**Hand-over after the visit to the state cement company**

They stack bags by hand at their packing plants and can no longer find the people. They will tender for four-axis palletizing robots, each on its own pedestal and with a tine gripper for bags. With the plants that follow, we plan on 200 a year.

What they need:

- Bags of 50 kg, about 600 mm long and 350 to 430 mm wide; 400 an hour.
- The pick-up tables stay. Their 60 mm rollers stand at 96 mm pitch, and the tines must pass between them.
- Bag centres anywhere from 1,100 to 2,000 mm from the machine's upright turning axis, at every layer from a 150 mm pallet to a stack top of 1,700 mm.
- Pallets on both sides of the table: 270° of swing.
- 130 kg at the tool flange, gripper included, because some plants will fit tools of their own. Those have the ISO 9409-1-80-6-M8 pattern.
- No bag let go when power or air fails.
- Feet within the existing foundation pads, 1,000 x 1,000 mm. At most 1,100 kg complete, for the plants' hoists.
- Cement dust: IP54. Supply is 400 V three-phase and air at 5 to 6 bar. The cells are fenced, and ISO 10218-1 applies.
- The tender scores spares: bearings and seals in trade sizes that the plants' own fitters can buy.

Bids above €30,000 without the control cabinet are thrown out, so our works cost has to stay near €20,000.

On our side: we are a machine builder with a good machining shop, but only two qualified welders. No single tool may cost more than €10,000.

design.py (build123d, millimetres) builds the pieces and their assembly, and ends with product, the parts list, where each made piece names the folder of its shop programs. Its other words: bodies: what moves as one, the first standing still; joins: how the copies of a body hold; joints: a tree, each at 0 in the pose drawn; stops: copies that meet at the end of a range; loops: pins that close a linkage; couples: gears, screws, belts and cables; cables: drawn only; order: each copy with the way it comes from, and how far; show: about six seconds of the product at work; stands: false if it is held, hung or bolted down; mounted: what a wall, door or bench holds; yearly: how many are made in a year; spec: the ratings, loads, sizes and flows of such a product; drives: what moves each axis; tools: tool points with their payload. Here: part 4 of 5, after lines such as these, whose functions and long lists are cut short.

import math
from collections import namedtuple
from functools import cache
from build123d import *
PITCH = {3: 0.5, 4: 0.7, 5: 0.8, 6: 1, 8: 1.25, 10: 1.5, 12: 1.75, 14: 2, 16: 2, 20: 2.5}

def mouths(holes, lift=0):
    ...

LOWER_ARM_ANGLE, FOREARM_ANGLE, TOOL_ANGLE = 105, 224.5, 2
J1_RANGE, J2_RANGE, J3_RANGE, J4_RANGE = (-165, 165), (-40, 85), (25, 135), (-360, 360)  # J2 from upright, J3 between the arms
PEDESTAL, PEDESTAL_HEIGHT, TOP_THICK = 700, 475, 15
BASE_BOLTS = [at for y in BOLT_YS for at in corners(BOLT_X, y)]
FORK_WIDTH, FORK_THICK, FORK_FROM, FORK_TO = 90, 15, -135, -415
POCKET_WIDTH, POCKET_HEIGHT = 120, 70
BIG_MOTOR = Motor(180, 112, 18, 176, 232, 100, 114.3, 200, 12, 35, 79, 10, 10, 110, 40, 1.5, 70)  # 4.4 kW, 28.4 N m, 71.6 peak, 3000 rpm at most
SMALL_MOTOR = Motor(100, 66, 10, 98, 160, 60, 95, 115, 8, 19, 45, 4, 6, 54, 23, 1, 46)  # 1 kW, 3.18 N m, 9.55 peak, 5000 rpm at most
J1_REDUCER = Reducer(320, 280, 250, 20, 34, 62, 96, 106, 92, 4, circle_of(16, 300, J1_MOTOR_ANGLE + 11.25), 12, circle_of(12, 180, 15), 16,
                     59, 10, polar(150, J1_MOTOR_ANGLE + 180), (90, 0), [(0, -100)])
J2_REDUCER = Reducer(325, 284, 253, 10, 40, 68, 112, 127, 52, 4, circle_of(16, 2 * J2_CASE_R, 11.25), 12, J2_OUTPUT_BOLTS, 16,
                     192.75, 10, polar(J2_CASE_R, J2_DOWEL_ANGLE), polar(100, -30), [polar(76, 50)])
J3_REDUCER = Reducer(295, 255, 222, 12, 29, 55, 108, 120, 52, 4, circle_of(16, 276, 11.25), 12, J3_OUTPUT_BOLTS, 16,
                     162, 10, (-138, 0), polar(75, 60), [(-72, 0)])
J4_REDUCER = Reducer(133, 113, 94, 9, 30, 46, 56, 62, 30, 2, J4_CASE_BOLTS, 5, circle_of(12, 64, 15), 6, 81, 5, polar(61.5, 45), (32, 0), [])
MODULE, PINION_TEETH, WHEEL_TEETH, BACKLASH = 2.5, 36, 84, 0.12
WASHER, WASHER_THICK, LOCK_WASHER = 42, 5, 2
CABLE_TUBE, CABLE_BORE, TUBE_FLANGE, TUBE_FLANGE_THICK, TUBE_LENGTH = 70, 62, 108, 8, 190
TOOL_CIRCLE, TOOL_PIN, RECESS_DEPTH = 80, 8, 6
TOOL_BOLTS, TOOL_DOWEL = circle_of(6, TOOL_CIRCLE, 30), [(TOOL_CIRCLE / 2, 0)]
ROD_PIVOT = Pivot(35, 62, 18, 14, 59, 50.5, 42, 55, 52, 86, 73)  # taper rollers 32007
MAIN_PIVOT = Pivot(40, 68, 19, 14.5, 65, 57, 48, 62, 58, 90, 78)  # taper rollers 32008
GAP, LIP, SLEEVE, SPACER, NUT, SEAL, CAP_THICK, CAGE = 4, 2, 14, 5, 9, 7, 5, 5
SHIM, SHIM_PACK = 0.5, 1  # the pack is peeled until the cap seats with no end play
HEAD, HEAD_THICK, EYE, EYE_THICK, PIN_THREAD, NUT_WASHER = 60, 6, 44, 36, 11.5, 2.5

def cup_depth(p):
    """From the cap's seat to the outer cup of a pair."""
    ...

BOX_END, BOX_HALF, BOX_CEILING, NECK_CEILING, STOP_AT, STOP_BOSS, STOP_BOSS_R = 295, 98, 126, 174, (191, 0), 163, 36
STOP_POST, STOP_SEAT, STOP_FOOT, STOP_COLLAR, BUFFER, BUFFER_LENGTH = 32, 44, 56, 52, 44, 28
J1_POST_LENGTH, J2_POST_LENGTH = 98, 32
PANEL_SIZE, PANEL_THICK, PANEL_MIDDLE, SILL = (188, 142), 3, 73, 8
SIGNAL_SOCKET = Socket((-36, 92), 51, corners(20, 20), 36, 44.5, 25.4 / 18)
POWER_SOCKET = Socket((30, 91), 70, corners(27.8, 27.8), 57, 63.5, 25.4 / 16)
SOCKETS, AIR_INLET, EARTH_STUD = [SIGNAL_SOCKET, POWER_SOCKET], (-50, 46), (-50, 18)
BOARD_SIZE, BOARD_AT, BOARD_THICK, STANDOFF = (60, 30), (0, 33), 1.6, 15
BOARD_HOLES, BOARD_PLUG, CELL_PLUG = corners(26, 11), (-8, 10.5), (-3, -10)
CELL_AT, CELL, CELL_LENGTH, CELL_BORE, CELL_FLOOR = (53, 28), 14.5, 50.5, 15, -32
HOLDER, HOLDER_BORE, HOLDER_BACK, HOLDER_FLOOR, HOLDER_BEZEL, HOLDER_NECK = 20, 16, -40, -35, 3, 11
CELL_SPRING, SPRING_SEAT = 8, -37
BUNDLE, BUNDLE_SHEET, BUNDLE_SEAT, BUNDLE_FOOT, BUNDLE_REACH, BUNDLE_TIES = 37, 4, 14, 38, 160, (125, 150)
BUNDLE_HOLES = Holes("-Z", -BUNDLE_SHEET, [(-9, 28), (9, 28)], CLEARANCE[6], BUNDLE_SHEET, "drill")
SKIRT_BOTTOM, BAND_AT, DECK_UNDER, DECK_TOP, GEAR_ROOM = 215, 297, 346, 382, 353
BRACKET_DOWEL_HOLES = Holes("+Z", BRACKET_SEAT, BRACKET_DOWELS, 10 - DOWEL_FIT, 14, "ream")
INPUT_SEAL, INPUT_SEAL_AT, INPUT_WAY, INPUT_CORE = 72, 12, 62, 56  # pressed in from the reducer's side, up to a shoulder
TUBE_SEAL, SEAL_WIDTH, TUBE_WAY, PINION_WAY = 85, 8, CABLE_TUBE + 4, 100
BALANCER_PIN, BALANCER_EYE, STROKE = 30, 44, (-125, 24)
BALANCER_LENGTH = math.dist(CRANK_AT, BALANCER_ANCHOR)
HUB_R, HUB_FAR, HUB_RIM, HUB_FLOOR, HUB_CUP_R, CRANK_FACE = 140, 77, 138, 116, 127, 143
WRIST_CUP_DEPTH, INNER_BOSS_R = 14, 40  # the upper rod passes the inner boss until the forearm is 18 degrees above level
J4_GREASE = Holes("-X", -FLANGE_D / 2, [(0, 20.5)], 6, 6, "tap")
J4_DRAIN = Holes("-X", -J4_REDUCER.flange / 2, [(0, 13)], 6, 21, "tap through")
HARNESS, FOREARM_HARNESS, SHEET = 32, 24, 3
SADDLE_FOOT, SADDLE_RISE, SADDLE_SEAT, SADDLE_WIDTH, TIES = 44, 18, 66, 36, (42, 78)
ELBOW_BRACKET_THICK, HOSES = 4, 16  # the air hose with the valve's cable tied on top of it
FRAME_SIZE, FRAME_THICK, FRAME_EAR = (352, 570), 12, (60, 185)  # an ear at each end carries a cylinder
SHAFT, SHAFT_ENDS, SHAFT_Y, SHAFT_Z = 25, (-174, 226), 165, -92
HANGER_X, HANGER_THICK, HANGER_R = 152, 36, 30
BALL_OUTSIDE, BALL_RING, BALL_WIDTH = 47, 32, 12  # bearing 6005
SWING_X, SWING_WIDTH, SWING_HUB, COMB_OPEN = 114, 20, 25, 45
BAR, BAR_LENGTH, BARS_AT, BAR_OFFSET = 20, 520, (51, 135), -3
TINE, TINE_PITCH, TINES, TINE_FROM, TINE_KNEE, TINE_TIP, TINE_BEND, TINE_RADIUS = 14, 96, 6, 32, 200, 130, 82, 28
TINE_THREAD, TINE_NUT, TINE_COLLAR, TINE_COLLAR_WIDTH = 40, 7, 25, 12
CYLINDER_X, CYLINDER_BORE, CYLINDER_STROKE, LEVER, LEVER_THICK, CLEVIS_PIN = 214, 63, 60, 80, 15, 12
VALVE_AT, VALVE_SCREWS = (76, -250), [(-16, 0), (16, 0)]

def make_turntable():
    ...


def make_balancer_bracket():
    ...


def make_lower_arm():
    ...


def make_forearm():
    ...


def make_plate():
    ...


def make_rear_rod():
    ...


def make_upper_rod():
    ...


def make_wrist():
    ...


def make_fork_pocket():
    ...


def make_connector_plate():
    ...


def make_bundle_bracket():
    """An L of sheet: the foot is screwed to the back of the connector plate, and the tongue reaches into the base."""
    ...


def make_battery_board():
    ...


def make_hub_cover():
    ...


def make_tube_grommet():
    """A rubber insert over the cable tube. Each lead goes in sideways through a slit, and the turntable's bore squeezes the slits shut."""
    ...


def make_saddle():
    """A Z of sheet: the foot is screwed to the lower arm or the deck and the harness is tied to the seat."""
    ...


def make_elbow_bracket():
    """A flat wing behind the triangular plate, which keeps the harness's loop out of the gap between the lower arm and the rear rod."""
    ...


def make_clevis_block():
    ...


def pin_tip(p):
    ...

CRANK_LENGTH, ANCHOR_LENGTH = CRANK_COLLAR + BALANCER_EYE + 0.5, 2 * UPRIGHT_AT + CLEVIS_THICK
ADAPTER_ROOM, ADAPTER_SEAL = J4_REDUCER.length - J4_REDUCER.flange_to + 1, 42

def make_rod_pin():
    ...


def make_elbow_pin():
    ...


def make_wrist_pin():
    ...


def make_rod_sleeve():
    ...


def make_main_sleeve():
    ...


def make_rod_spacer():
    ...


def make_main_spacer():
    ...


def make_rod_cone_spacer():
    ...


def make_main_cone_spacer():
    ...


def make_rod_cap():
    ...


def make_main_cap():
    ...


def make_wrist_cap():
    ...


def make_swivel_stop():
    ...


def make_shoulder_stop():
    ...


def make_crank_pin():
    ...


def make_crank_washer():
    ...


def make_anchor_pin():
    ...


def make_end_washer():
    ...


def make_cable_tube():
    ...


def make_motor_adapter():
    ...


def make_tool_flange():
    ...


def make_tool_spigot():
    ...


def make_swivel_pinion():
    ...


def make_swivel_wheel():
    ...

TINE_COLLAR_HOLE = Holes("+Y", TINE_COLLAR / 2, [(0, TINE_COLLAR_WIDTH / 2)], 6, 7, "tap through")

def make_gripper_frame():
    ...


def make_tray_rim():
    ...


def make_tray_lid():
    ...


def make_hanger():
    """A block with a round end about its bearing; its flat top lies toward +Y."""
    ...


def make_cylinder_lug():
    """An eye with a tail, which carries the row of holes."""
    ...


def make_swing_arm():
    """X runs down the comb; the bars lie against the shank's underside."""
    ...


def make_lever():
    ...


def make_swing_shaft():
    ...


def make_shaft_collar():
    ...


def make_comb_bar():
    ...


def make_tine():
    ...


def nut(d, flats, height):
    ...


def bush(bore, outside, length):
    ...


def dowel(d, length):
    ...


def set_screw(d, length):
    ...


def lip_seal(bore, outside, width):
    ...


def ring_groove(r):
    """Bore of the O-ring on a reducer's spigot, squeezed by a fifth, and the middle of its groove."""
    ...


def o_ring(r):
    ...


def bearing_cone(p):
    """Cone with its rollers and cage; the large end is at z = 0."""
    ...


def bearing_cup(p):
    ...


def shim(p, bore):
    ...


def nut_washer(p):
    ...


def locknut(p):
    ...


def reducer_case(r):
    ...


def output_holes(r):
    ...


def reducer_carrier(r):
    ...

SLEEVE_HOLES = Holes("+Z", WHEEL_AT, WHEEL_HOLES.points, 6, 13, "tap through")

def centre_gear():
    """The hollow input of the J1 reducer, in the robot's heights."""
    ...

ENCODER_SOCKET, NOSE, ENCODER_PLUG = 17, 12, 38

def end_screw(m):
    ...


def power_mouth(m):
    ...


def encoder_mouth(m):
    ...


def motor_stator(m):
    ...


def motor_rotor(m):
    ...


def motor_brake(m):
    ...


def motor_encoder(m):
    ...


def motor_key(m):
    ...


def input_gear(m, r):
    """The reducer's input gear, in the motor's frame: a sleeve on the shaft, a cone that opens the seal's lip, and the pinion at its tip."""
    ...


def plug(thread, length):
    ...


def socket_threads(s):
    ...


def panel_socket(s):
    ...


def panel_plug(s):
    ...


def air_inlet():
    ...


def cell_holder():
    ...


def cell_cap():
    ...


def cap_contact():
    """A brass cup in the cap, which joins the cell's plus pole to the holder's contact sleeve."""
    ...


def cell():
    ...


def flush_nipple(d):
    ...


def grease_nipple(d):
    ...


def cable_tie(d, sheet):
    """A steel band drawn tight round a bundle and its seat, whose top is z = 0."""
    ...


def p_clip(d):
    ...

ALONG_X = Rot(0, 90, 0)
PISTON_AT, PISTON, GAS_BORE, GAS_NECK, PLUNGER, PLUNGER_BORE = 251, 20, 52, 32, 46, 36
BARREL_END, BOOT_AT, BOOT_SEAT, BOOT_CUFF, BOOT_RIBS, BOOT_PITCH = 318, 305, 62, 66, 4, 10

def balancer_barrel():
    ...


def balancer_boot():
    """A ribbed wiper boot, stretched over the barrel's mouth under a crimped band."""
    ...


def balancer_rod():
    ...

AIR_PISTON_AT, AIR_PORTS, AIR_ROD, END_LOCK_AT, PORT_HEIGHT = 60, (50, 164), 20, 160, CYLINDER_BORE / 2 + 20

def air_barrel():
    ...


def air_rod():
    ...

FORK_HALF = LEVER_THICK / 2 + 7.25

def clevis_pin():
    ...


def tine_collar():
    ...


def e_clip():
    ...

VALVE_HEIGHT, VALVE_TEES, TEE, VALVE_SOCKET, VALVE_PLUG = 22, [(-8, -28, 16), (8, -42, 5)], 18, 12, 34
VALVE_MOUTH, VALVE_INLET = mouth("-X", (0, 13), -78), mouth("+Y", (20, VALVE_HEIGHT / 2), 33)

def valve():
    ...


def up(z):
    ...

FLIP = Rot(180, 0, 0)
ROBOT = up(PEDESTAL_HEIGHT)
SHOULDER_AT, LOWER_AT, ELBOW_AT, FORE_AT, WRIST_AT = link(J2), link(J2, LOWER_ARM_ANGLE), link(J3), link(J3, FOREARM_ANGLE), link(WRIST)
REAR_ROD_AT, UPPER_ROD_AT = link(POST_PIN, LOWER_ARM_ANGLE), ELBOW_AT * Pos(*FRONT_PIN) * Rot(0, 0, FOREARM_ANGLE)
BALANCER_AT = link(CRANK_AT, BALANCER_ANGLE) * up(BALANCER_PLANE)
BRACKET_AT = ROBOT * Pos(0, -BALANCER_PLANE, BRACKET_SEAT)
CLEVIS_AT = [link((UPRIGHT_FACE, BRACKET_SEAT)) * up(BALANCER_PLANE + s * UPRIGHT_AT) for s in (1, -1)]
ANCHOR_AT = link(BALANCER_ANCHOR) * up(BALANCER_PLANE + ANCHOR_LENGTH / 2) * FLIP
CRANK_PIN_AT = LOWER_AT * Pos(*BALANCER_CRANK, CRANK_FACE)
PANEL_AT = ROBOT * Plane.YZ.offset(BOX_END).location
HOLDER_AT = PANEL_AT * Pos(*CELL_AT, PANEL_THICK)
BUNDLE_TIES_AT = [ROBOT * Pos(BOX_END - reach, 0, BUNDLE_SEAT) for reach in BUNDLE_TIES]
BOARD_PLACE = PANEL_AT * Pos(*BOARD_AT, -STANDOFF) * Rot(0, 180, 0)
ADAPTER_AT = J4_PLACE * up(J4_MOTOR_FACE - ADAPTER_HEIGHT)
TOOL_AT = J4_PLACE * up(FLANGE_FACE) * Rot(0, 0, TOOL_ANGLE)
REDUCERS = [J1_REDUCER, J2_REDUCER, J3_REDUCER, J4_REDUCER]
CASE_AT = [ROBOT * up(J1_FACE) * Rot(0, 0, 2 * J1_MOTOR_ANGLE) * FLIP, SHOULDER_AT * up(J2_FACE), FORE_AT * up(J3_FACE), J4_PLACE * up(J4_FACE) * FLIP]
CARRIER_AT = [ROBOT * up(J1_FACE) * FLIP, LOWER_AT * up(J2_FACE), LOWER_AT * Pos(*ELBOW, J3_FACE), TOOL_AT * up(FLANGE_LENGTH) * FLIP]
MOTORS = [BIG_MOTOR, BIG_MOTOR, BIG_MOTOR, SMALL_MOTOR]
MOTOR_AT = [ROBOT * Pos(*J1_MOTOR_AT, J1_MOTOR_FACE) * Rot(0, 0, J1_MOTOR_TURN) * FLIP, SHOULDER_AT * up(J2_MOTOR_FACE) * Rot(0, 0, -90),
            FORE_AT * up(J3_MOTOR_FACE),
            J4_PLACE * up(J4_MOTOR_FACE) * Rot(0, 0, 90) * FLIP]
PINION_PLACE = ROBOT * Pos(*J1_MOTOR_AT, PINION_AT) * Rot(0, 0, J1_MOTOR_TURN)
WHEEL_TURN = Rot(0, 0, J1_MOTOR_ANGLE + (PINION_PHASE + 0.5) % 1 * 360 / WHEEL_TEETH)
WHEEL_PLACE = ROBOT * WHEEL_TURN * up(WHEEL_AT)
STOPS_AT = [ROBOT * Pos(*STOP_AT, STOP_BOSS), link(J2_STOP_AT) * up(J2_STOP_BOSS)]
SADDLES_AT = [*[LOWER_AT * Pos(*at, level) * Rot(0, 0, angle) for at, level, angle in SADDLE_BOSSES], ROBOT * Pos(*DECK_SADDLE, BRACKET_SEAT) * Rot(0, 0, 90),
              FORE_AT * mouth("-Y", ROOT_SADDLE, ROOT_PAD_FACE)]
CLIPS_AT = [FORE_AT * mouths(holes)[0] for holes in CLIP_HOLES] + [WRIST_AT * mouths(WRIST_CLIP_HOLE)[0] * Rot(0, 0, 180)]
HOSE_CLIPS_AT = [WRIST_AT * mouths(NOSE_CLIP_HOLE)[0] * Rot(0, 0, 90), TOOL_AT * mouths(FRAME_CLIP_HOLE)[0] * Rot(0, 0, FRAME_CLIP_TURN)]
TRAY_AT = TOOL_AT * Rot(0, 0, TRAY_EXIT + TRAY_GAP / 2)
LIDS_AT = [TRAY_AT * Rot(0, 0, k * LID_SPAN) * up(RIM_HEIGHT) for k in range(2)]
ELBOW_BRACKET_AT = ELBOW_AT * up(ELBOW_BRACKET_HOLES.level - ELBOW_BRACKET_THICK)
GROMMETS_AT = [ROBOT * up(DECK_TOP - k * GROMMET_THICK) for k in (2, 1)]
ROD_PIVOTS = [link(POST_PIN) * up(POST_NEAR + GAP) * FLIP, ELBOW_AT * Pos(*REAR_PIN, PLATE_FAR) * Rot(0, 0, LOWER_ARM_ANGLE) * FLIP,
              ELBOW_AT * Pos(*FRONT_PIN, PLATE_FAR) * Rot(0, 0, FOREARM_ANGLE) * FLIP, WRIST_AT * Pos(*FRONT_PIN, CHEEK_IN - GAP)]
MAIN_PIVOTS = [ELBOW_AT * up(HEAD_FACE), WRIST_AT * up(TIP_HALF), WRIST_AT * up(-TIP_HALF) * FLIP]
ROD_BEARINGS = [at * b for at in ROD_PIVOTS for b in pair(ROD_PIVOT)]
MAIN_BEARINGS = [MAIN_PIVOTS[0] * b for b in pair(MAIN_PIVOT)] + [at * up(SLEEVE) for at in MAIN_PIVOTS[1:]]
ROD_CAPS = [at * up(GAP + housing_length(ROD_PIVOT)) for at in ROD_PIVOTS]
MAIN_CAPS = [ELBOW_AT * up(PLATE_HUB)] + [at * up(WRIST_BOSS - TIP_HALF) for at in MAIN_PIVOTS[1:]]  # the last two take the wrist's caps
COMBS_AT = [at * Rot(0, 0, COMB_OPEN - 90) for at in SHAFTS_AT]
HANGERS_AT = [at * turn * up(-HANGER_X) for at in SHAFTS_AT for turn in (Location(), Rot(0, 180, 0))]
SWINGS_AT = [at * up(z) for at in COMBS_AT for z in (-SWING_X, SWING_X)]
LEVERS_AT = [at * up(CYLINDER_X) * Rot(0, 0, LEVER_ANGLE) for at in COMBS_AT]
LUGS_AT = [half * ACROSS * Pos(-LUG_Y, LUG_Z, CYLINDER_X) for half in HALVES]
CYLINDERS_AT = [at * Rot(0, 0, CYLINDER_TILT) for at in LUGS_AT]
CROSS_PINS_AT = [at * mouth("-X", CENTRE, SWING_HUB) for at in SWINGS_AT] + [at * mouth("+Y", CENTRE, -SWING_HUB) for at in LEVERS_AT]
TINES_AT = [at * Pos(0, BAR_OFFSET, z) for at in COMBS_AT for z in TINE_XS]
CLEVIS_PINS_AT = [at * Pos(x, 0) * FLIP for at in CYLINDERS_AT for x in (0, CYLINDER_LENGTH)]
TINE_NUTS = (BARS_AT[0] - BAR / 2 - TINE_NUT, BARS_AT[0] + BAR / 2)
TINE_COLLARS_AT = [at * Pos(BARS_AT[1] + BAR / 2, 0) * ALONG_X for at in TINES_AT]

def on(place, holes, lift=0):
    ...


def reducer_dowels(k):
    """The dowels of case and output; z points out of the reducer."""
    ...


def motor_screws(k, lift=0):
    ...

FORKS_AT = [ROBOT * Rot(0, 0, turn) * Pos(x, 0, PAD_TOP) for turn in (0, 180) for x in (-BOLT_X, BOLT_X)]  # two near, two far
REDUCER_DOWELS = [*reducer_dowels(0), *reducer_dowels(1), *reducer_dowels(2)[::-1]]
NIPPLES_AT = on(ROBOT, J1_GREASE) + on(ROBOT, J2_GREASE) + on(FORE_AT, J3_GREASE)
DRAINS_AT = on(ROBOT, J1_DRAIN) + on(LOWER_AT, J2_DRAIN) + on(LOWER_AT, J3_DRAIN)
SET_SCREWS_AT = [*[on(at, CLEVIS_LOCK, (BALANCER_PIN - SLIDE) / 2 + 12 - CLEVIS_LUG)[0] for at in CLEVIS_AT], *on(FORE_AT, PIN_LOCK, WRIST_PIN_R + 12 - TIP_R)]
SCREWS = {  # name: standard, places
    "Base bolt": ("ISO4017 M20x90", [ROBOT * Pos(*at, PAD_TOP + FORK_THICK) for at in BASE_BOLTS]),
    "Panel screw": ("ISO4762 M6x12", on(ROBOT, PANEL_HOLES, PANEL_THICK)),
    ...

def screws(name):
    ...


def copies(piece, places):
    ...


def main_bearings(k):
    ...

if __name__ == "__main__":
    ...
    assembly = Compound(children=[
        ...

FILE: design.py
        *copies(make_fork_pocket(), [at * Pos(0, FORK_TO + POCKET_WIDTH / 2, FORK_THICK + POCKET_HEIGHT / 2) for at in FORKS_AT]),  # Fork pocket
        *screws("Base bolt"),  # Base bolt
        *copies(nut(20, 30, 18), [ROBOT * Pos(*at, -TOP_THICK) * FLIP for at in BASE_BOLTS]),  # Base nut
        STOPS_AT[0] * make_swivel_stop(),  # Swivel stop
        STOPS_AT[1] * make_shoulder_stop(),  # Shoulder stop
        *copies(bush(STOP_POST - 0.6, BUFFER, BUFFER_LENGTH), [at * up(length - BUFFER_LENGTH) for at, length in zip(STOPS_AT, (J1_POST_LENGTH, J2_POST_LENGTH))]),  # Buffer
        PANEL_AT * make_connector_plate(),  # Connector plate
        *screws("Panel screw"),  # Panel screw
        PANEL_AT * Pos(*SIGNAL_SOCKET.at, PANEL_THICK) * panel_socket(SIGNAL_SOCKET),  # Panel socket
        PANEL_AT * Pos(*POWER_SOCKET.at, PANEL_THICK) * panel_socket(POWER_SOCKET),  # Power panel socket
        *screws("Socket screw"),  # Socket screw
        PANEL_AT * Pos(*SIGNAL_SOCKET.at, PANEL_THICK) * panel_plug(SIGNAL_SOCKET),  # Panel plug
        PANEL_AT * Pos(*POWER_SOCKET.at, PANEL_THICK) * panel_plug(POWER_SOCKET),  # Power panel plug
        PANEL_AT * Pos(*AIR_INLET, PANEL_THICK) * air_inlet(),  # Air inlet
        PANEL_AT * Pos(*AIR_INLET) * FLIP * nut(16, 24, 8),  # Air inlet nut
        *screws("Earth screw"),  # Earth screw
        PANEL_AT * Pos(*EARTH_STUD, PANEL_THICK) * bush(6.4, 11, 0.7),  # Earth lock washer
        PANEL_AT * Pos(*EARTH_STUD, PANEL_THICK + 0.7) * nut(6, 10, 5.2),  # Earth nut
        PANEL_AT * make_bundle_bracket(),  # Bundle bracket
        *screws("Bundle screw"),  # Bundle screw
        *copies(nut(6, 10, 5.2), [PANEL_AT * Pos(*at, PANEL_THICK) for at in BUNDLE_HOLES.points]),  # Bundle nut
        *copies(cable_tie(BUNDLE, BUNDLE_SHEET), BUNDLE_TIES_AT),  # Bundle band
        HOLDER_AT * cell_holder(),  # Cell holder
        HOLDER_AT * up(-PANEL_THICK) * FLIP * nut(HOLDER, 26, 5),  # Holder nut
        HOLDER_AT * up(CELL_FLOOR) * cell(),  # Cell
        HOLDER_AT * cell_cap(),  # Holder cap
        HOLDER_AT * cap_contact(),  # Cap contact
        HOLDER_AT * up(HOLDER_FLOOR) * bush(CELL_BORE, HOLDER_BORE, HOLDER_NECK - HOLDER_FLOOR),  # Sleeve contact
        HOLDER_AT * up(SPRING_SEAT) * bush(CELL_SPRING - 1.2, CELL_SPRING, CELL_FLOOR - SPRING_SEAT),  # Spring contact
        *copies(nut(3, 5.5, STANDOFF), [BOARD_PLACE * Pos(*at, -STANDOFF) for at in BOARD_HOLES]),  # Pillar
        *screws("Pillar screw"),  # Pillar screw
        BOARD_PLACE * make_battery_board(),  # Battery board
        *screws("Board screw"),  # Board screw
        ROBOT * up(NECK_CEILING) * make_cable_tube(),  # Cable tube
        *copies(make_tube_grommet(), GROMMETS_AT),  # Tube grommet
        *screws("Tube screw"),  # Tube screw
        # J1
        ROBOT * make_turntable(),  # Turntable
        ROBOT * up(GEAR_ROOM + SEAL_WIDTH) * FLIP * lip_seal(CABLE_TUBE, TUBE_SEAL, SEAL_WIDTH),  # Tube seal
        CASE_AT[0] * reducer_case(J1_REDUCER),  # J1 reducer case
        *main_bearings(0),  # J1 main bearing
        CARRIER_AT[0] * reducer_carrier(J1_REDUCER),  # J1 reducer carrier

        ROBOT * WHEEL_TURN * centre_gear(),  # J1 centre gear
        CASE_AT[0] * up(ring_groove(J1_REDUCER)[1]) * o_ring(J1_REDUCER),  # J1 O-ring
        *screws("J1 case bolt"),  # J1 case bolt
        *screws("J1 carrier bolt"),  # J1 carrier bolt
        *copies(dowel(10, 24), REDUCER_DOWELS),  # Reducer dowel
        WHEEL_PLACE * make_swivel_wheel(),  # Swivel wheel
        *screws("Wheel screw"),  # Wheel screw
        PINION_PLACE * make_swivel_pinion(),  # Swivel pinion
        PINION_PLACE * up(-WASHER_THICK) * make_end_washer(),  # End washer
        *screws("Washer screw"),  # Washer screw
        # motors
        *copies(motor_stator(BIG_MOTOR), MOTOR_AT[:3]),  # Motor stator
        *copies(motor_rotor(BIG_MOTOR), MOTOR_AT[:3]),  # Motor rotor
        *copies(motor_brake(BIG_MOTOR), MOTOR_AT[:3]),  # Motor brake
        *copies(motor_encoder(BIG_MOTOR), MOTOR_AT[:3]),  # Motor encoder
        *copies(motor_key(BIG_MOTOR), MOTOR_AT[:3]),  # Motor key
        MOTOR_AT[3] * motor_stator(SMALL_MOTOR),  # J4 motor stator
        MOTOR_AT[3] * motor_rotor(SMALL_MOTOR),  # J4 motor rotor
        MOTOR_AT[3] * motor_brake(SMALL_MOTOR),  # J4 motor brake
        MOTOR_AT[3] * motor_encoder(SMALL_MOTOR),  # J4 motor encoder
        MOTOR_AT[3] * motor_key(SMALL_MOTOR),  # J4 motor key
        *copies(plug(BIG_MOTOR.socket, BIG_MOTOR.plug), [at * power_mouth(BIG_MOTOR) for at in MOTOR_AT[:3]]),  # Power plug
        MOTOR_AT[3] * power_mouth(SMALL_MOTOR) * plug(SMALL_MOTOR.socket, SMALL_MOTOR.plug),  # J4 power plug
        *copies(plug(ENCODER_SOCKET, ENCODER_PLUG), [at * encoder_mouth(m) for at, m in zip(MOTOR_AT, MOTORS)]),  # Encoder plug
        *copies(bush(13, 19.5, LOCK_WASHER), [at for k in range(3) for at in motor_screws(k)]),  # Motor washer
        *screws("J1 motor screw"),  # J1 motor screw
        *screws("J2 motor screw"),  # J2 motor screw
        *screws("J3 motor screw"),  # J3 motor screw
        *screws("J4 motor screw"),  # J4 motor screw
        *copies(lip_seal(J2_REDUCER.bore - 2, INPUT_SEAL, 10), [at * up(INPUT_SEAL_AT) for at in MOTOR_AT[1:3]]),  # Input seal
        *screws("Gear screw"),  # Gear screw
        *copies(grease_nipple(10), NIPPLES_AT),  # Grease nipple
        *copies(set_screw(10, 10), DRAINS_AT),  # Drain plug
        # J2
        CASE_AT[1] * reducer_case(J2_REDUCER),  # J2 reducer case
        *main_bearings(1),  # J2 main bearing
        CARRIER_AT[1] * reducer_carrier(J2_REDUCER),  # J2 reducer carrier
        MOTOR_AT[1] * input_gear(BIG_MOTOR, J2_REDUCER),  # J2 input gear
        CASE_AT[1] * up(ring_groove(J2_REDUCER)[1]) * o_ring(J2_REDUCER),  # J2 O-ring
        *screws("J2 case bolt"),  # J2 case bolt
        LOWER_AT * make_lower_arm(),  # Lower arm
        *screws("J2 output bolt"),  # J2 output bolt
        LOWER_AT * up(HUB_FLOOR) * make_hub_cover(),  # Hub cover
        *screws("Cover screw"),  # Cover screw
        BRACKET_AT * make_balancer_bracket(),  # Balancer bracket
        *copies(dowel(10, 28), on(ROBOT, BRACKET_DOWEL_HOLES, -BRACKET_DOWEL_HOLES.depth)),  # Bracket dowel
        *screws("Bracket bolt"),  # Bracket bolt
        *copies(make_clevis_block(), CLEVIS_AT),  # Clevis block
        *screws("Clevis screw"),  # Clevis screw
        *copies(set_screw(8, 12), SET_SCREWS_AT),  # Set screw
        CRANK_PIN_AT * make_crank_pin(),  # Crank pin
        CRANK_PIN_AT * up(CRANK_LENGTH) * make_crank_washer(),  # Crank washer
        *screws("Crank bolt"),  # Crank bolt
        ANCHOR_AT * make_anchor_pin(),  # Anchor pin
        BALANCER_AT * balancer_barrel(),  # Balancer barrel
        BALANCER_AT * ALONG_X * balancer_boot(),  # Balancer boot
        BALANCER_AT * ALONG_X * up(BOOT_AT + 2) * bush(BOOT_CUFF, BOOT_CUFF + 1.6, 9),  # Boot band
        BALANCER_AT * balancer_rod(),  # Balancer rod
        # J3
        FORE_AT * make_forearm(),  # Forearm
        CASE_AT[2] * reducer_case(J3_REDUCER),  # J3 reducer case
        *main_bearings(2),  # J3 main bearing
        CARRIER_AT[2] * reducer_carrier(J3_REDUCER),  # J3 reducer carrier
        MOTOR_AT[2] * input_gear(BIG_MOTOR, J3_REDUCER),  # J3 input gear
        CASE_AT[2] * up(ring_groove(J3_REDUCER)[1]) * o_ring(J3_REDUCER),  # J3 O-ring
        *screws("J3 case bolt"),  # J3 case bolt
        *screws("J3 output bolt"),  # J3 output bolt
        # levelling links and their pivots
        ELBOW_AT * make_plate(),  # Triangular plate
        REAR_ROD_AT * make_rear_rod(),  # Rear rod
        UPPER_ROD_AT * make_upper_rod(),  # Upper rod
        WRIST_AT * make_wrist(),  # Wrist
        *copies(make_rod_pin(), ROD_PIVOTS),  # Rod pin
        *copies(make_rod_sleeve(), ROD_PIVOTS),  # Rod sleeve
        *copies(lip_seal(ROD_PIVOT.sleeve, ROD_PIVOT.seal, SEAL), [at * up(GAP + LIP) for at in ROD_PIVOTS]),  # Rod seal
        *copies(bearing_cone(ROD_PIVOT), ROD_BEARINGS),  # Rod cone
        *copies(bearing_cup(ROD_PIVOT), ROD_BEARINGS),  # Rod cup
        *copies(make_rod_spacer(), [at * up(SLEEVE + ROD_PIVOT.width) for at in ROD_PIVOTS]),  # Rod spacer
        *copies(make_rod_cone_spacer(), [at * up(SLEEVE + ROD_PIVOT.width) for at in ROD_PIVOTS]),  # Rod cone spacer
        *copies(nut_washer(ROD_PIVOT), [at * FLIP for at in ROD_BEARINGS[1::2]]),  # Rod washer
        *copies(locknut(ROD_PIVOT), [at * FLIP * up(NUT_WASHER) for at in ROD_BEARINGS[1::2]]),  # Rod locknut
        *copies(shim(ROD_PIVOT, ROD_PIVOT.mouth), [at * up(-cup_depth(ROD_PIVOT)) for at in ROD_CAPS]),  # Rod shim
        *copies(make_rod_cap(), ROD_CAPS),  # Rod cap
        *screws("Rod cap screw"),  # Rod cap screw
        MAIN_PIVOTS[0] * make_elbow_pin(),  # Elbow pin
        WRIST_AT * make_wrist_pin(),  # Wrist pin
        *copies(make_main_sleeve(), MAIN_PIVOTS),  # Main sleeve
        *copies(lip_seal(MAIN_PIVOT.sleeve, MAIN_PIVOT.seal, SEAL), [at * up(GAP + LIP) for at in MAIN_PIVOTS]),  # Main seal
        *copies(bearing_cone(MAIN_PIVOT), MAIN_BEARINGS),  # Main cone
        *copies(bearing_cup(MAIN_PIVOT), MAIN_BEARINGS),  # Main cup
        MAIN_PIVOTS[0] * up(SLEEVE + MAIN_PIVOT.width) * make_main_spacer(),  # Main spacer
        MAIN_PIVOTS[0] * up(SLEEVE + MAIN_PIVOT.width) * make_main_cone_spacer(),  # Main cone spacer
        MAIN_BEARINGS[1] * FLIP * nut_washer(MAIN_PIVOT),  # Main washer
        MAIN_BEARINGS[1] * FLIP * up(NUT_WASHER) * locknut(MAIN_PIVOT),  # Main locknut
        MAIN_CAPS[0] * up(-cup_depth(MAIN_PIVOT)) * shim(MAIN_PIVOT, MAIN_PIVOT.mouth),  # Main shim
        MAIN_CAPS[0] * make_main_cap(),  # Main cap
        *copies(shim(MAIN_PIVOT, MAIN_PIVOT.seal), [at * up(-WRIST_CUP_DEPTH) for at in MAIN_CAPS[1:]]),  # Wrist shim
        *copies(make_wrist_cap(), MAIN_CAPS[1:]),  # Wrist cap
        *screws("Main cap screw"),  # Main cap screw
        # J4
        CASE_AT[3] * reducer_case(J4_REDUCER),  # J4 reducer case
        *main_bearings(3),  # J4 main bearing
        CARRIER_AT[3] * reducer_carrier(J4_REDUCER),  # J4 reducer carrier
        MOTOR_AT[3] * input_gear(SMALL_MOTOR, J4_REDUCER),  # J4 input gear
        *screws("J4 gear screw"),  # J4 gear screw
        CASE_AT[3] * up(ring_groove(J4_REDUCER)[1]) * o_ring(J4_REDUCER),  # J4 O-ring
        ADAPTER_AT * make_motor_adapter(),  # Motor adapter
        ADAPTER_AT * up(ADAPTER_ROOM + SEAL) * FLIP * lip_seal(J4_REDUCER.bore - 2, ADAPTER_SEAL, SEAL),  # Adapter seal
        on(ADAPTER_AT, J4_DRAIN)[0] * set_screw(6, 8),  # Adapter plug
        *screws("J4 case screw"),  # J4 case screw
        TOOL_AT * make_tool_flange(),  # Tool flange
        *screws("Flange screw"),  # Flange screw
        on(TOOL_AT, J4_GREASE)[0] * flush_nipple(6),  # Flange nipple
        TOOL_AT * Pos(*TOOL_DOWEL[0], -FRAME_THICK) * dowel(TOOL_PIN, 20),  # Flange dowel
        *copies(dowel(5, 12), reducer_dowels(3)),  # J4 dowel
        # harness fittings
        *copies(make_saddle(), SADDLES_AT),  # Harness saddle
        *screws("Saddle screw"),  # Saddle screw
        *copies(cable_tie(HARNESS, SHEET), [at * Pos(x, 0, SADDLE_RISE + SHEET) for at in SADDLES_AT for x in TIES]),  # Harness band
        ELBOW_BRACKET_AT * make_elbow_bracket(),  # Elbow bracket
        *screws("Wing screw"),  # Wing screw
        *copies(p_clip(FOREARM_HARNESS), CLIPS_AT),  # Harness clip
        *copies(p_clip(HOSES), HOSE_CLIPS_AT),  # Hose clip
        *screws("Clip screw"),  # Clip screw
        *screws("Blanking screw"),  # Blanking screw
        # gripper
        TOOL_AT * make_gripper_frame(),  # Gripper frame
        TOOL_AT * make_tool_spigot(),  # Tool spigot
        *screws("Gripper screw"),  # Gripper screw
        *copies(make_hanger(), HANGERS_AT),  # Hanger
        *screws("Hanger screw"),  # Hanger screw
        *copies(bush(BALL_RING, BALL_OUTSIDE, BALL_WIDTH), [at * up(HANGER_THICK / 2 - BALL_WIDTH) for at in HANGERS_AT]),  # Hanger outer ring
        *copies(bush(SHAFT, BALL_RING, BALL_WIDTH), [at * up(HANGER_THICK / 2 - BALL_WIDTH) for at in HANGERS_AT]),  # Hanger inner ring
        *copies(make_shaft_collar(), [at * up(HANGER_THICK / 2 + 0.05) for at in HANGERS_AT]),  # Shaft collar
        *copies(make_swing_shaft(), COMBS_AT),  # Swing shaft
        *copies(make_swing_arm(), SWINGS_AT),  # Swing arm
        *copies(make_lever(), LEVERS_AT),  # Lever
        *copies(dowel(8, 2 * SWING_HUB), CROSS_PINS_AT),  # Cross pin
        *copies(make_comb_bar(), [at * Pos(u, BAR_OFFSET) for at in COMBS_AT for u in BARS_AT]),  # Comb bar
        *screws("Bar screw"),  # Bar screw
        *copies(make_tine(), TINES_AT),  # Tine
        *copies(nut(TINE, 21, TINE_NUT), [at * Pos(u, 0) * ALONG_X for u in TINE_NUTS for at in TINES_AT]),  # Tine nut
        *copies(tine_collar(), TINE_COLLARS_AT),  # Tine collar
        *copies(set_screw(6, 6), [on(at, TINE_COLLAR_HOLE, 6 - (TINE_COLLAR - TINE) / 2)[0] for at in TINE_COLLARS_AT]),  # Collar screw
        *copies(make_cylinder_lug(), LUGS_AT),  # Cylinder lug
        *screws("Lug screw"),  # Lug screw
        *copies(air_barrel(), CYLINDERS_AT),  # Air cylinder barrel
        *copies(air_rod(), CYLINDERS_AT),  # Air cylinder rod
        *copies(clevis_pin(), CLEVIS_PINS_AT),  # Clevis pin
        *copies(e_clip(), [at * up(FORK_HALF + 0.22) for at in CLEVIS_PINS_AT]),  # Clevis clip
        TRAY_AT * make_tray_rim(),  # Tray rim
        *screws("Rim screw"),  # Rim screw
        *copies(make_tray_lid(), LIDS_AT),  # Tray lid
        *screws("Lid screw"),  # Lid screw
        TOOL_AT * Pos(*VALVE_AT) * valve(),  # Valve
        TOOL_AT * Pos(*VALVE_AT) * VALVE_MOUTH * plug(VALVE_SOCKET, VALVE_PLUG),  # Valve plug
        *screws("Valve screw"),  # Valve screw
    ])


# ================================================================ the product
TEAL, BLACK, BLACKENED, BRIGHT = "#0899a8 paint", "black paint", "blackened steel", "zinc steel"
DUCTILE, MILD, C45, ALUMINIUM = "ductile iron", "mild steel S235", "steel C45", "aluminium 6061-T6"
AXES = ["J1", "J2", "J3", "J4"]


def made(name, material, finish):
    return {name: {"folder": name.lower().replace(" ", "_"), "material": material, "finish": finish}}


def bought(name, what, finish="steel", grams=None, threads=None, **more):
    return {name: {"bought": what, "finish": finish, **({"grams": grams} if grams else {}), **({"threads": threads} if threads else {}), **more}}


def thread(male, d, pitch, z0, z1, place=Location()):
    return {"male": male, "d": d, "pitch": pitch, "from": point(place, 0, 0, z0), "to": point(place, 0, 0, z1)}


def tapped(holes):
    return [thread(False, holes.d, PITCH[holes.d], 0, -holes.depth, at) for at in mouths(holes)]


def point(place, x=0, y=0, z=0):
    return [round(v, 3) for v in (place * Pos(x, y, z)).position]


def direction(place, x=0, y=0, z=1):
    return [round(b - a, 5) for a, b in zip(place.position, (place * Pos(x, y, z)).position)]


def named(name, *numbers):
    return [f"{name}-{k}" for k in numbers]


def every(name, count=None):
    return named(name, *range(1, (count or len(SCREWS[name][1])) + 1))


def share(name, k, each):
    """The k-th set (from 0) of that many copies."""
    return named(name, *range(k * each + 1, (k + 1) * each + 1))


def motor_parts(k):
    """Stator, rotor, brake, encoder and key of an axis."""
    return [f"Motor {part}-{k + 1}" if k < 3 else f"J4 motor {part}-1" for part in ("stator", "rotor", "brake", "encoder", "key")]


def reducer_parts(k):
    """Case, two main bearings and carrier of an axis."""
    return [f"{AXES[k]} reducer case-1", *every(f"{AXES[k]} main bearing", 2), f"{AXES[k]} reducer carrier-1"]


def motor_pieces(prefix, m, what, grams):
    sockets = [thread(True, m.socket, m.pitch, 0, NOSE, power_mouth(m)), thread(True, ENCODER_SOCKET, 1, 0, NOSE, encoder_mouth(m))]
    return (bought(f"{prefix} stator", what, BLACK, grams[0], sockets)
            | bought(f"{prefix} rotor", what, "steel", grams[1],
                     [thread(False, end_screw(m), PITCH[end_screw(m)], m.shaft_length, m.shaft_length - 2.4 * end_screw(m))])
            | bought(f"{prefix} brake", what, "dark grey paint", grams[2]) | bought(f"{prefix} encoder", what, "green plastic", grams[3])
            | bought(f"{prefix} key", f"parallel key DIN 6885, {m.key} wide"))


def reducer_pieces(k, what, grams):
    axis, r = AXES[k], REDUCERS[k]
    gear = bought("J1 centre gear", what, "steel", grams[3], tapped(SLEEVE_HOLES)) if k == 0 else bought(f"{axis} input gear", what, "steel", grams[3])
    return (bought(f"{axis} reducer case", what, TEAL, grams[0]) | bought(f"{axis} main bearing", what, "steel", grams[1])
            | bought(f"{axis} reducer carrier", what, "steel", grams[2], tapped(output_holes(r)))
            | gear | bought(f"{axis} O-ring", f"ORING {ring_groove(r)[0]:g}x{r.cord}", "black rubber", material="rubber NBR"))


def peel_shim(p, bore):
    return f"laminated shim {bore} x {p.outside}, peeled from {SHIM_PACK} to about {SHIM}"


def connector_pieces(prefix, s, what, grams):
    return (bought(f"{prefix} socket", f"keyed round panel socket, {what}", BRIGHT, grams[0], tapped(socket_threads(s)) + [thread(True, s.thread, s.pitch, 8, 22)])
            | bought(f"{prefix} plug", f"keyed round cable plug, {what}", BRIGHT, grams[1], [thread(False, s.thread, s.pitch, 8, 22)]))


def pivot_pieces(size, p, bearing):
    what = f"taper roller bearing {bearing}, {p.pin} x {p.outside} x {p.width}"
    return (made(f"{size} sleeve", C45, "steel") | made(f"{size} spacer", C45, "steel") | made(f"{size} cap", C45, BLACKENED)
            | made(f"{size} cone spacer", C45, "steel") | bought(f"{size} washer", f"support washer DIN 988, {p.pin} x {p.pin + 10} x {NUT_WASHER}")
            | bought(f"{size} cone", what, grams=150) | bought(f"{size} cup", what, grams=90)
            | bought(f"{size} seal", f"lip seal {p.sleeve} x {p.seal} x {SEAL}", "black rubber", material="rubber NBR")
            | bought(f"{size} shim", peel_shim(p, p.mouth))
            | bought(f"{size} locknut", f"self-locking bearing nut M{p.pin}x1.5", threads=[thread(False, p.pin, 1.5, 0, NUT)]))


def pin_piece(name, p, tip, finish):
    return {name: made(name, "alloy steel 42CrMo4", finish)[name] | {"threads": [thread(True, p.pin, 1.5, tip, tip - PIN_THREAD)]}}


BALANCER = "nitrogen gas spring balancer with a hollow rod, 17 to 29 kN, stroke 149, with a filling valve and self-lubricating eyes"
CELL_HOLDER = "sealed M20 panel holder for one AA cell, with screw cap, spring contact (free 10, fitted 5) and leads"
AIR_CYLINDER = "end-lock air cylinder, bore 63, stroke 60, lock 2140 N with the rod out, with clevises, flow valves and two reed switches"
PIECES = [
    *[made(name, MILD, BLACK) for name in ("Foot", "Leg", "Rail", "Top plate", "Fork plate", "Fork pocket", "Harness saddle", "Elbow bracket", "Bundle bracket")],
    *[made(name, DUCTILE, TEAL) for name in ("Base", "Turntable", "Balancer bracket", "Lower arm", "Forearm", "Triangular plate", "Rear rod", "Upper rod",
                                             "Wrist")],
    *[made(name, MILD, TEAL) for name in ("Connector plate", "Hub cover")], made("Motor adapter", C45, TEAL),
    *[made(name, C45, BLACKENED) for name in ("End washer", "Crank washer", "Wrist cap", "Tool flange", "Tool spigot", "Lever", "Shaft collar")],
    made("Tube grommet", "rubber EPDM", "black rubber"), made("Swing shaft", "hardened shaft steel", BLACKENED),
    made("Clevis block", MILD, BLACKENED),
    *[made(name, "alloy steel 42CrMo4", BLACKENED) for name in ("Crank pin", "Anchor pin", "Swivel stop", "Shoulder stop")], made("Cable tube", C45, "steel"),
    *[made(name, "case-hardening steel 16MnCr5", "steel") for name in ("Swivel pinion", "Swivel wheel")],
    *[made(name, ALUMINIUM, "black anodised") for name in ("Gripper frame", "Hanger", "Cylinder lug", "Tray rim")],
    made("Tray lid", "acetal (POM)", "black plastic"),
    *[made(name, ALUMINIUM, "aluminium") for name in ("Swing arm", "Comb bar")], made("Battery board", "FR4", "green plastic"),
    {"Tine": made("Tine", "stainless steel 304", "stainless steel")["Tine"]
     | {"threads": [thread(True, TINE, PITCH[TINE], TINE_FROM, TINE_FROM + TINE_THREAD, ALONG_X)]}},
    pin_piece("Rod pin", ROD_PIVOT, pin_tip(ROD_PIVOT), TEAL), pin_piece("Elbow pin", MAIN_PIVOT, pin_tip(MAIN_PIVOT), "steel"),
    made("Wrist pin", "alloy steel 42CrMo4", "steel"),
    pivot_pieces("Rod", ROD_PIVOT, 32007), pivot_pieces("Main", MAIN_PIVOT, 32008), bought("Wrist shim", peel_shim(MAIN_PIVOT, MAIN_PIVOT.seal)),
    motor_pieces("Motor", BIG_MOTOR, "AC servo motor 400 V 4.4 kW, 16.5 A, flange 180, with 24 V brake, thermal protector and absolute encoder",
                 (14000, 6200, 2400, 300)),
    motor_pieces("J4 motor", SMALL_MOTOR, "AC servo motor 400 V 1 kW, 2.8 A, flange 100, with 24 V brake, thermal protector and absolute encoder",
                 (3000, 1000, 550, 150)),
    reducer_pieces(0, "hollow cycloidal reducer, 2500 N m, 59:1, on taper rollers for a tilting moment of 12 kN m, 24 momentary", (15500, 2800, 27000, 3000)),
    reducer_pieces(1, "cycloidal reducer, 4900 N m, 192.75:1", (18500, 1400, 34500, 900)),
    reducer_pieces(2, "cycloidal reducer, 3720 N m, 162:1", (16000, 1100, 24900, 900)),
    reducer_pieces(3, "cycloidal reducer, 245 N m, 81:1", (1550, 70, 2050, 150)),
    bought("Tube seal", f"lip seal {CABLE_TUBE} x {TUBE_SEAL} x {SEAL_WIDTH}", "black rubber", material="rubber NBR"),
    bought("Input seal", f"lip seal 50 x {INPUT_SEAL} x 10", "black rubber", material="rubber FKM"),
    bought("Adapter seal", f"lip seal 28 x {ADAPTER_SEAL} x {SEAL}", "black rubber", material="rubber FKM"),
    bought("Buffer", f"polyurethane buffer sleeve {BUFFER} x {BUFFER_LENGTH}, for a post of {STOP_POST}", "black rubber", material="TPU"),
    bought("Balancer barrel", BALANCER, BLACK, 4800), bought("Balancer rod", BALANCER, BLACKENED, 2300),
    bought("Balancer boot", BALANCER, "black rubber", 25, material="rubber NBR"), bought("Boot band", BALANCER, "stainless steel", 12),
    bought("Air cylinder barrel", AIR_CYLINDER, BLACK, 1150), bought("Air cylinder rod", AIR_CYLINDER, "chrome", 650),
    bought("Valve", "5/2 air valve with 24 V 3 W impulse solenoids, push-in fittings, silencers and an M12 socket", "aluminium", 320,
           [thread(True, VALVE_SOCKET, 1, 0, NOSE, VALVE_MOUTH)]),
    bought("Valve plug", "keyed M12 cable plug, 8 poles", BLACK, 25, [thread(False, VALVE_SOCKET, 1, 0, NOSE)]),
    bought("Clevis pin", "grooved clevis pin 12 x 34", BRIGHT), bought("Clevis clip", "DIN6799 9", BLACKENED),
    bought("Hanger outer ring", "BEARING 6005"), bought("Hanger inner ring", "BEARING 6005"),
    bought("Power plug", "keyed M40 motor plug, 8 poles, 70 A", BRIGHT, 330, [thread(False, BIG_MOTOR.socket, BIG_MOTOR.pitch, 0, NOSE)]),
    bought("J4 power plug", "keyed M23 motor plug, 8 poles, 30 A", BRIGHT, 110, [thread(False, SMALL_MOTOR.socket, SMALL_MOTOR.pitch, 0, NOSE)]),
    bought("Encoder plug", "keyed M17 encoder plug, 9 poles", BRIGHT, 55, [thread(False, ENCODER_SOCKET, 1, 0, NOSE)]),
    connector_pieces("Panel", SIGNAL_SOCKET, "shell 28, 37 poles of 13 A", (130, 190)),
    connector_pieces("Power panel", POWER_SOCKET, "shell 40, 4 poles of 80 A, 9 of 46 A and 16 of 13 A", (280, 420)),
    bought("Air inlet", "push-in bulkhead union for 10 mm tube", BRIGHT, 45, [thread(True, 16, 1.5, 0, -20)]),
    bought("Air inlet nut", "ISO4035 M16x1.5", BRIGHT),
    bought("Pillar", f"hexagon spacer M3 x {STANDOFF}, tapped through", "brass", 3, [thread(False, 3, 0.5, 0, STANDOFF)]),
    bought("Grease nipple", "grease nipple M10", "brass", 9, [thread(True, 10, 1.5, 2, -6)]),
    bought("Flange nipple", "flush grease nipple DIN 3405, M6", "brass", 2, [thread(True, 6, 1, 0, -5)]),
    bought("Motor washer", f"wedge-locking washer pair 13 x 19.5 x {LOCK_WASHER}", BRIGHT), bought("Drain plug", "ISO4026 M10x10", BLACKENED),
    bought("Adapter plug", "ISO4026 M6x8", BLACKENED),
    bought("Anchor stud", "floor anchor M16, as far as it stands above the floor", BRIGHT, 90, [thread(True, 16, 2, 8, 56)]),
    bought("Anchor washer", "ISO7089 M16", BRIGHT), bought("Anchor nut", "ISO4032 M16", BRIGHT),
    bought("Base nut", "ISO4032 M20", BLACKENED), bought("Earth lock washer", "toothed lock washer for M6", BRIGHT), bought("Earth nut", "ISO4032 M6", BRIGHT),
    bought("Tine nut", "ISO4035 M14", "stainless steel"), bought("Collar screw", "ISO4026 M6x6", "stainless steel"),
    bought("Tine collar", f"set collar DIN 705 A, {TINE} x {TINE_COLLAR} x {TINE_COLLAR_WIDTH}", "stainless steel", threads=tapped(TINE_COLLAR_HOLE)),
    bought("Set screw", "ISO4026 M8x12", BLACKENED), bought("Bracket dowel", "ISO2338 10x28"), bought("Flange dowel", "ISO2338 8x20"),
    bought("Base dowel", "ISO2338 12x28"), bought("Reducer dowel", "ISO2338 10x24"), bought("J4 dowel", "ISO2338 5x12"),
    bought("Cross pin", "hardened dowel pin ISO 8734, 8 x 50"),
    bought("Cell holder", CELL_HOLDER, "black plastic", 8,
           [thread(True, HOLDER, 1.5, 0, -12), thread(True, HOLDER, 1.5, HOLDER_BEZEL, HOLDER_NECK)], material="nylon"),
    bought("Holder nut", "polyamide locknut M20x1.5", "black plastic", 2, [thread(False, HOLDER, 1.5, 0, 5)], material="nylon"),
    bought("Holder cap", CELL_HOLDER, "black plastic", 5, [thread(False, HOLDER, 1.5, HOLDER_BEZEL, HOLDER_NECK + 1)], material="nylon"),
    bought("Cap contact", CELL_HOLDER, "brass", 3), bought("Sleeve contact", CELL_HOLDER, "brass", 10), bought("Spring contact", CELL_HOLDER, BRIGHT, 0.3),
    bought("Cell", "lithium cell ER14505, 3.6 V, not rechargeable", "green plastic", 18),
    bought("Bundle nut", "ISO4032 M6", BRIGHT), bought("Bundle band", "coated stainless cable tie 8 wide", "stainless steel", 9, flexible=True),
    bought("Hose clip", "lined P-clip 17", BRIGHT, 16),
    bought("Harness band", "stainless cable tie 8 wide", "stainless steel", 8, flexible=True), bought("Harness clip", "lined P-clip 25", BRIGHT, 22),
    *[bought(name, standard, TEAL if name in ("Cover screw", "J3 output bolt", "J3 case bolt") else BRIGHT if name == "J2 case bolt" else BLACKENED)
      for name, (standard, _) in SCREWS.items()],
]


def pin_side(size, k, cones):
    return named(f"{size} sleeve", k + 1) + named(f"{size} cone", *cones)


def lid(size, k):
    """Shim and cap of a pivot."""
    return [f"Wrist {part}-{k}" if size == "Main" and k else f"{size} {part}-{k + 1}" for part in ("shim", "cap")]


def cup_side(size, k, cups):
    return named(f"{size} seal", k + 1) + named(f"{size} cup", *cups) + lid(size, k) + share(f"{size} cap screw", k, 4)


def rod_pin_side(k):
    return [f"Rod {part}-{k + 1}" for part in ("pin", "cone spacer", "washer", "locknut")] + pin_side("Rod", k, (2 * k + 1, 2 * k + 2))


def rod_cup_side(k):
    return named("Rod spacer", k + 1) + cup_side("Rod", k, (2 * k + 1, 2 * k + 2))


def power_plug(k):
    return f"Power plug-{k + 1}" if k < 3 else "J4 power plug-1"


def motor_fixed(k):
    stator, _, brake, encoder, _ = motor_parts(k)
    return [stator, brake, encoder, power_plug(k), *named("Encoder plug", k + 1), *every(f"{AXES[k]} motor screw"),
            *share("Motor washer", k, 4 * (k < 3))]


def motor_turning(k):
    return motor_parts(k)[1::3]


def case_side(k):
    return [*reducer_parts(k)[:3], f"{AXES[k]} O-ring-1", *every("J4 case screw" if k == 3 else f"{AXES[k]} case bolt")]


def comb(k):
    nuts = [f"Tine nut-{row * 2 * TINES + k * TINES + n}" for row in range(2) for n in range(1, TINES + 1)]
    return [*named("Swing shaft", k + 1), *share("Swing arm", k, 2), *named("Lever", k + 1), *share("Cross pin", k, 2), *named("Cross pin", 5 + k),
            *share("Comb bar", k, 2), *share("Bar screw", k, 4), *share("Tine collar", k, TINES), *share("Collar screw", k, TINES),
            *share("Tine", k, TINES), *nuts, *share("Hanger inner ring", k, 2), *share("Shaft collar", k, 2)]


SIDES = ("near", "far")
BODIES = {
    "base": ["Base-1"],

    "turntable": ["Turntable-1", "Tube seal-1", *every("Tube grommet", 2), "Shoulder stop-1", "Buffer-2", "Balancer bracket-1",
                  *every("Bracket dowel", 2), *every("Bracket bolt"), *every("Clevis block", 2), *every("Clevis screw"),
                  "Anchor pin-1", *every("Set screw", 2), "Input seal-1", *named("Grease nipple", 1, 2), *named("Reducer dowel", 1, 3), *case_side(0),
                  *case_side(1), *motor_fixed(0), *motor_fixed(1), *rod_cup_side(0),
                  "Harness saddle-3", *share("Saddle screw", 2, 2), *share("Harness band", 2, 2)],
    "swivel wheel": ["J1 centre gear-1", "Swivel wheel-1", *every("Wheel screw")],
    "swivel rotor": [*motor_turning(0), "Swivel pinion-1", "End washer-1", "Washer screw-1"],
    "shoulder rotor": [*motor_turning(1), "J2 input gear-1", "Gear screw-1"],
    "lower arm": ["Lower arm-1", "J2 reducer carrier-1", "J3 reducer carrier-1", *every("J2 output bolt"), *every("J3 output bolt"), "Hub cover-1",
                  *every("Cover screw"), "Crank pin-1", "Crank washer-1", "Crank bolt-1", *named("Reducer dowel", 4, 5), *named("Drain plug", 2, 3),
                  "Elbow pin-1", "Main cone spacer-1", "Main washer-1", "Main locknut-1", *pin_side("Main", 0, (1, 2)), *every("Harness saddle", 2),
                  *every("Saddle screw", 4), *every("Harness band", 4), "Blanking screw-2"],
    "balancer barrel": ["Balancer barrel-1", "Balancer boot-1", "Boot band-1"],
    "balancer rod": ["Balancer rod-1"],
    "forearm": ["Forearm-1", *case_side(2), *motor_fixed(2), "Input seal-2", "Grease nipple-3", "Reducer dowel-6", "Wrist pin-1", "Set screw-3",
                *pin_side("Main", 1, [3]), *pin_side("Main", 2, [4]), *every("Harness clip", 3), *every("Clip screw", 3), "Harness saddle-4",
                *share("Saddle screw", 3, 2), *share("Harness band", 3, 2)],
    "elbow rotor": [*motor_turning(2), "J3 input gear-1", "Gear screw-2"],
    "plate": ["Triangular plate-1", "Main spacer-1", *cup_side("Main", 0, (1, 2)), *rod_pin_side(1), *rod_pin_side(2), "Elbow bracket-1", *every("Wing screw")],
    "rear rod": ["Rear rod-1", *rod_pin_side(0), *rod_cup_side(1)],
    "upper rod": ["Upper rod-1", *rod_cup_side(2), *rod_pin_side(3)],
    "wrist": ["Wrist-1", *rod_cup_side(3), *cup_side("Main", 1, [3]), *cup_side("Main", 2, [4]), *case_side(3), *motor_fixed(3), "Motor adapter-1",
              "Adapter seal-1", "Adapter plug-1", "J4 dowel-1", "Harness clip-4", "Hose clip-1", *named("Clip screw", 4, 5)],
    "tool rotor": [*motor_turning(3), "J4 input gear-1", "J4 gear screw-1"],
    "gripper": ["Tool flange-1", "J4 reducer carrier-1", *every("Flange screw"), "Flange nipple-1", "Flange dowel-1", "Gripper frame-1",
                "J4 dowel-2", "Tool spigot-1", "Hose clip-2", "Clip screw-6", *every("Gripper screw"), *every("Hanger", 4), *every("Hanger screw"),
                "Tray rim-1", *every("Rim screw"), *every("Tray lid", 2), *every("Lid screw"),
                *every("Hanger outer ring", 4), *every("Cylinder lug", 2), *every("Lug screw"), "Valve-1", "Valve plug-1", *every("Valve screw")],
    **{f"{side} comb": comb(k) for k, side in enumerate(SIDES)},
    **{f"{side} barrel": [f"Air cylinder barrel-{k + 1}", f"Clevis pin-{2 * k + 1}", f"Clevis clip-{2 * k + 1}"] for k, side in enumerate(SIDES)},
    **{f"{side} piston": [f"Air cylinder rod-{k + 1}", f"Clevis pin-{2 * k + 2}", f"Clevis clip-{2 * k + 2}"] for k, side in enumerate(SIDES)},
}

DOWELS_OF = [named("Reducer dowel", 1, 2), named("Reducer dowel", 3, 4), named("Reducer dowel", 6, 5), every("J4 dowel", 2)]  # in case and output
ROD_PIN_HOLDERS = ["Rear rod-1", "Triangular plate-1", "Triangular plate-1", "Upper rod-1"]
ROD_HOUSINGS = ["Turntable-1", "Rear rod-1", "Upper rod-1", "Wrist-1"]
MAIN_HOUSINGS = ["Triangular plate-1", "Wrist-1", "Wrist-1"]
JOINS = [
    # fillet welds, MAG; the rails' outer walls are butt-welded to the legs' round corners with an open root
    # Each leg's top is welded through and dressed flush on its two inner sides, before the top rails close them
    *[[f"Leg-{k}", other, "weld"] for k in (1, 2, 3, 4)
      for other in (f"Foot-{k}", "Top plate-1", *named("Rail", k, (k + 2) % 4 + 1, k + 4, (k + 2) % 4 + 5))],
    *[[f"Rail-{k}", "Top plate-1", "weld"] for k in (5, 6, 7, 8)],
    *[[f"Fork pocket-{k}", f"Fork plate-{k}", "weld"] for k in (1, 2, 3, 4)],
    *[[a, b, "press"] for a, b in [
        ("Swivel stop-1", "Base-1"), ("Shoulder stop-1", "Turntable-1"), ("Buffer-1", "Swivel stop-1"), ("Buffer-2", "Shoulder stop-1"),
        *[(name, "Turntable-1") for name in (*every("Tube grommet", 2), "Tube seal-1", "Input seal-1")], ("Input seal-2", "Forearm-1"),
        ("Adapter seal-1", "Motor adapter-1"), ("Crank pin-1", "Lower arm-1"), ("Elbow pin-1", "Lower arm-1"),
        ("Bracket dowel-1", "Turntable-1"), ("Bracket dowel-2", "Turntable-1"), ("Base dowel-1", "Top plate-1"), ("Base dowel-2", "Top plate-1"),
        ("Flange dowel-1", "Gripper frame-1"), ("Tool spigot-1", "Gripper frame-1"),
        *[pair for k in range(4) for pair in zip(DOWELS_OF[k], reducer_parts(k)[::3])],
        *zip(every("Rod pin", 4), ROD_PIN_HOLDERS), *zip(every("Rod seal", 4), ROD_HOUSINGS), *zip(every("Main seal", 3), MAIN_HOUSINGS),
        *[(f"Rod cone-{2 * k + 1}", f"Rod pin-{k + 1}") for k in range(4)], *[(f"Rod cup-{k + 1}", ROD_HOUSINGS[k // 2]) for k in range(8)],
        ("Main cone-1", "Elbow pin-1"), *[(f"Main cup-{k + 1}", MAIN_HOUSINGS[k // 2]) for k in range(4)],
        *zip(every("Hanger outer ring", 4), every("Hanger", 4)), *zip(every("Hanger inner ring", 4), named("Swing shaft", 1, 1, 2, 2)),
        *zip(every("Cross pin", 6), named("Swing shaft", 1, 1, 2, 2, 1, 2)), *zip(every("Cross pin", 6), every("Swing arm", 4) + every("Lever", 2))]],
    *[[f"Clevis clip-{k}", f"Clevis pin-{k}", "snap"] for k in (1, 2, 3, 4)],
    *[[f"Harness band-{k + 1}", f"Harness saddle-{k // 2 + 1}", "tie"] for k in range(8)],
    *[[band, "Bundle bracket-1", "tie"] for band in every("Bundle band", 2)],
    ["Balancer boot-1", "Balancer barrel-1", "press"], ["Boot band-1", "Balancer boot-1", "crimp"],
    ["Sleeve contact-1", "Cell holder-1", "press"], ["Cap contact-1", "Holder cap-1", "press"],
]

NEAR, FAR, UP, DOWN, REAR = [0, -1, 0], [0, 1, 0], [0, 0, 1], [0, 0, -1], [1, 0, 0]
LEAN, BETWEEN = LOWER_ARM_ANGLE - 90, 180 - (FOREARM_ANGLE - LOWER_ARM_ANGLE)


def hinge(name, on_body, moves, place, axis=None, **more):
    return {"name": name, "type": "hinge", "on": on_body, "moves": moves, "at": point(place), "axis": axis or direction(place), **more}


def slide(name, on_body, moves, place, travel, **more):
    return {"name": name, "type": "slide", "on": on_body, "moves": moves, "at": point(place), "axis": direction(place, 1, 0, 0), "range": list(travel), **more}


def loop(bodies, place):
    return {"between": bodies, "at": point(place), "axis": direction(place)}


# The controller also keeps the forearm within FOREARM_LIMITS, 3 degrees short of the upper rod meeting the wrist and of a clip meeting the J4 motor.
# The elbow's whole range is thus free only with the lower arm 30 to 45 degrees forward; that second limit is no range of its own
# All limits are watched in two channels (ISO 10218-1, soft axis limiting), which brake the arm before it gets there.
# Swivel and shoulder also meet buffers just past their ranges, which hold the drives' peak torque and an overrun at teaching speed.
JOINTS = [
    hinge("swivel", "base", "turntable", CASE_AT[0], UP, range=list(J1_RANGE)),
    hinge("shoulder", "turntable", "lower arm", CASE_AT[1], NEAR, range=[end - LEAN for end in J2_RANGE]),
    hinge("elbow", "lower arm", "forearm", CASE_AT[2], FAR, range=[end - BETWEEN for end in J3_RANGE], after={"shoulder": 30}),
    hinge("wrist pivot", "forearm", "wrist", WRIST_AT),
    hinge("tool", "wrist", "gripper", CASE_AT[3], UP, range=[end - TOOL_ANGLE for end in J4_RANGE]),
    hinge("plate pivot", "lower arm", "plate", MAIN_PIVOTS[0]),
    hinge("rear rod pivot", "turntable", "rear rod", ROD_PIVOTS[0]),
    hinge("upper rod pivot", "plate", "upper rod", ROD_PIVOTS[2]),
    hinge("balancer pivot", "lower arm", "balancer barrel", BALANCER_AT),
    slide("balancer stroke", "balancer barrel", "balancer rod", BALANCER_AT * Pos(PISTON_AT, 0), STROKE),
    hinge("swivel wheel", "turntable", "swivel wheel", WHEEL_PLACE),
    hinge("swivel rotor", "turntable", "swivel rotor", MOTOR_AT[0], UP),
    hinge("shoulder rotor", "turntable", "shoulder rotor", MOTOR_AT[1], NEAR),
    hinge("elbow rotor", "forearm", "elbow rotor", MOTOR_AT[2], FAR),
    hinge("tool rotor", "wrist", "tool rotor", MOTOR_AT[3], UP),
    *[joint for k, side in enumerate(SIDES) for joint in (
        hinge(f"{side} comb", "gripper", f"{side} comb", COMBS_AT[k]), hinge(f"{side} cylinder pivot", "gripper", f"{side} barrel", CYLINDERS_AT[k]),
        slide(f"{side} grip", f"{side} barrel", f"{side} piston", CYLINDERS_AT[k] * Pos(AIR_PISTON_AT, 0), (0, CYLINDER_STROKE)))],
]
LOOPS = [loop(["plate", "rear rod"], ROD_PIVOTS[1]), loop(["upper rod", "wrist"], ROD_PIVOTS[3]),
         loop(["balancer rod", "turntable"], BALANCER_AT * Pos(BALANCER_LENGTH, 0)),
         *[loop([f"{side} piston", f"{side} comb"], CLEVIS_PINS_AT[2 * k + 1]) for k, side in enumerate(SIDES)]]
COUPLES = [
    {"follows": "swivel wheel", "drive": "swivel", "ratio": J1_REDUCER.ratio, "between": ["J1 centre gear-1", "J1 reducer carrier-1"], "unit": True},
    {"follows": "swivel rotor", "drive": "swivel wheel", "ratio": -WHEEL_TEETH / PINION_TEETH, "between": ["Swivel pinion-1", "Swivel wheel-1"]},
    *[{"follows": f"{joint} rotor", "drive": joint, "ratio": s * REDUCERS[k].ratio, "between": [f"{AXES[k]} input gear-1", f"{AXES[k]} reducer carrier-1"],
       "unit": True}
      for k, joint, s in ((1, "shoulder", 1), (2, "elbow", -1), (3, "tool", 1))],
]
# Motor torque x ratio x 0.8, or the reducer's rating where that is lower; speeds at the motors' top speed. Cylinders at 0.5 and 0.6 MPa.
# At full reach and payload the elbow holds 3.2 kN m and the shoulder 6.8, of which the balancer takes 2.7 and the drive 4.1.
# The swivel's bearings then carry a tilting moment of 7.3 kN m at rest, 9.7 at the swivel's top speed and 10.6 in a lift at 1.5 g, of 12 allowed;
# where lift and swing fall together the controller keeps the lift under 1.3 g. An emergency stop at the shoulder's peak gives 14.4, of 24 allowed.
# A shut comb is held by 122 N m at 0.5 MPa, and by 167 on the cylinder's end lock without air; a bag of 110 kg opens it with 68 N m at 1.5 g.
# The combs are open at their ends, so the controller keeps a loaded gripper under 0.3 g along the bag.
DRIVES = [
    *[{"joint": joint, "by": motor_parts(k)[:2], "rated": rated, "peak": peak, "speed": speed, "brake": True}
      for k, (joint, rated, peak, speed) in enumerate((("swivel", 2500, 6250, 130), ("shoulder", 4370, 11000, 93), ("elbow", 3680, 9280, 111),
                                                       ("tool", 205, 610, 370)))],
    *[{"joint": f"{side} grip", "by": [f"Air cylinder barrel-{k + 1}", f"Air cylinder rod-{k + 1}"], "rated": 1560, "peak": 1870, "speed": 100}
      for k, side in enumerate(SIDES)],
]
STOPS = [{"joint": joint, "at": at, "between": [f"{name} rod-{k}", f"{name} barrel-{k}"]}
         for joint, name, k, ends in (("balancer stroke", "Balancer", 1, STROKE), ("near grip", "Air cylinder", 1, (0, CYLINDER_STROKE)),
                                      ("far grip", "Air cylinder", 2, (0, CYLINDER_STROKE))) for at in ends]
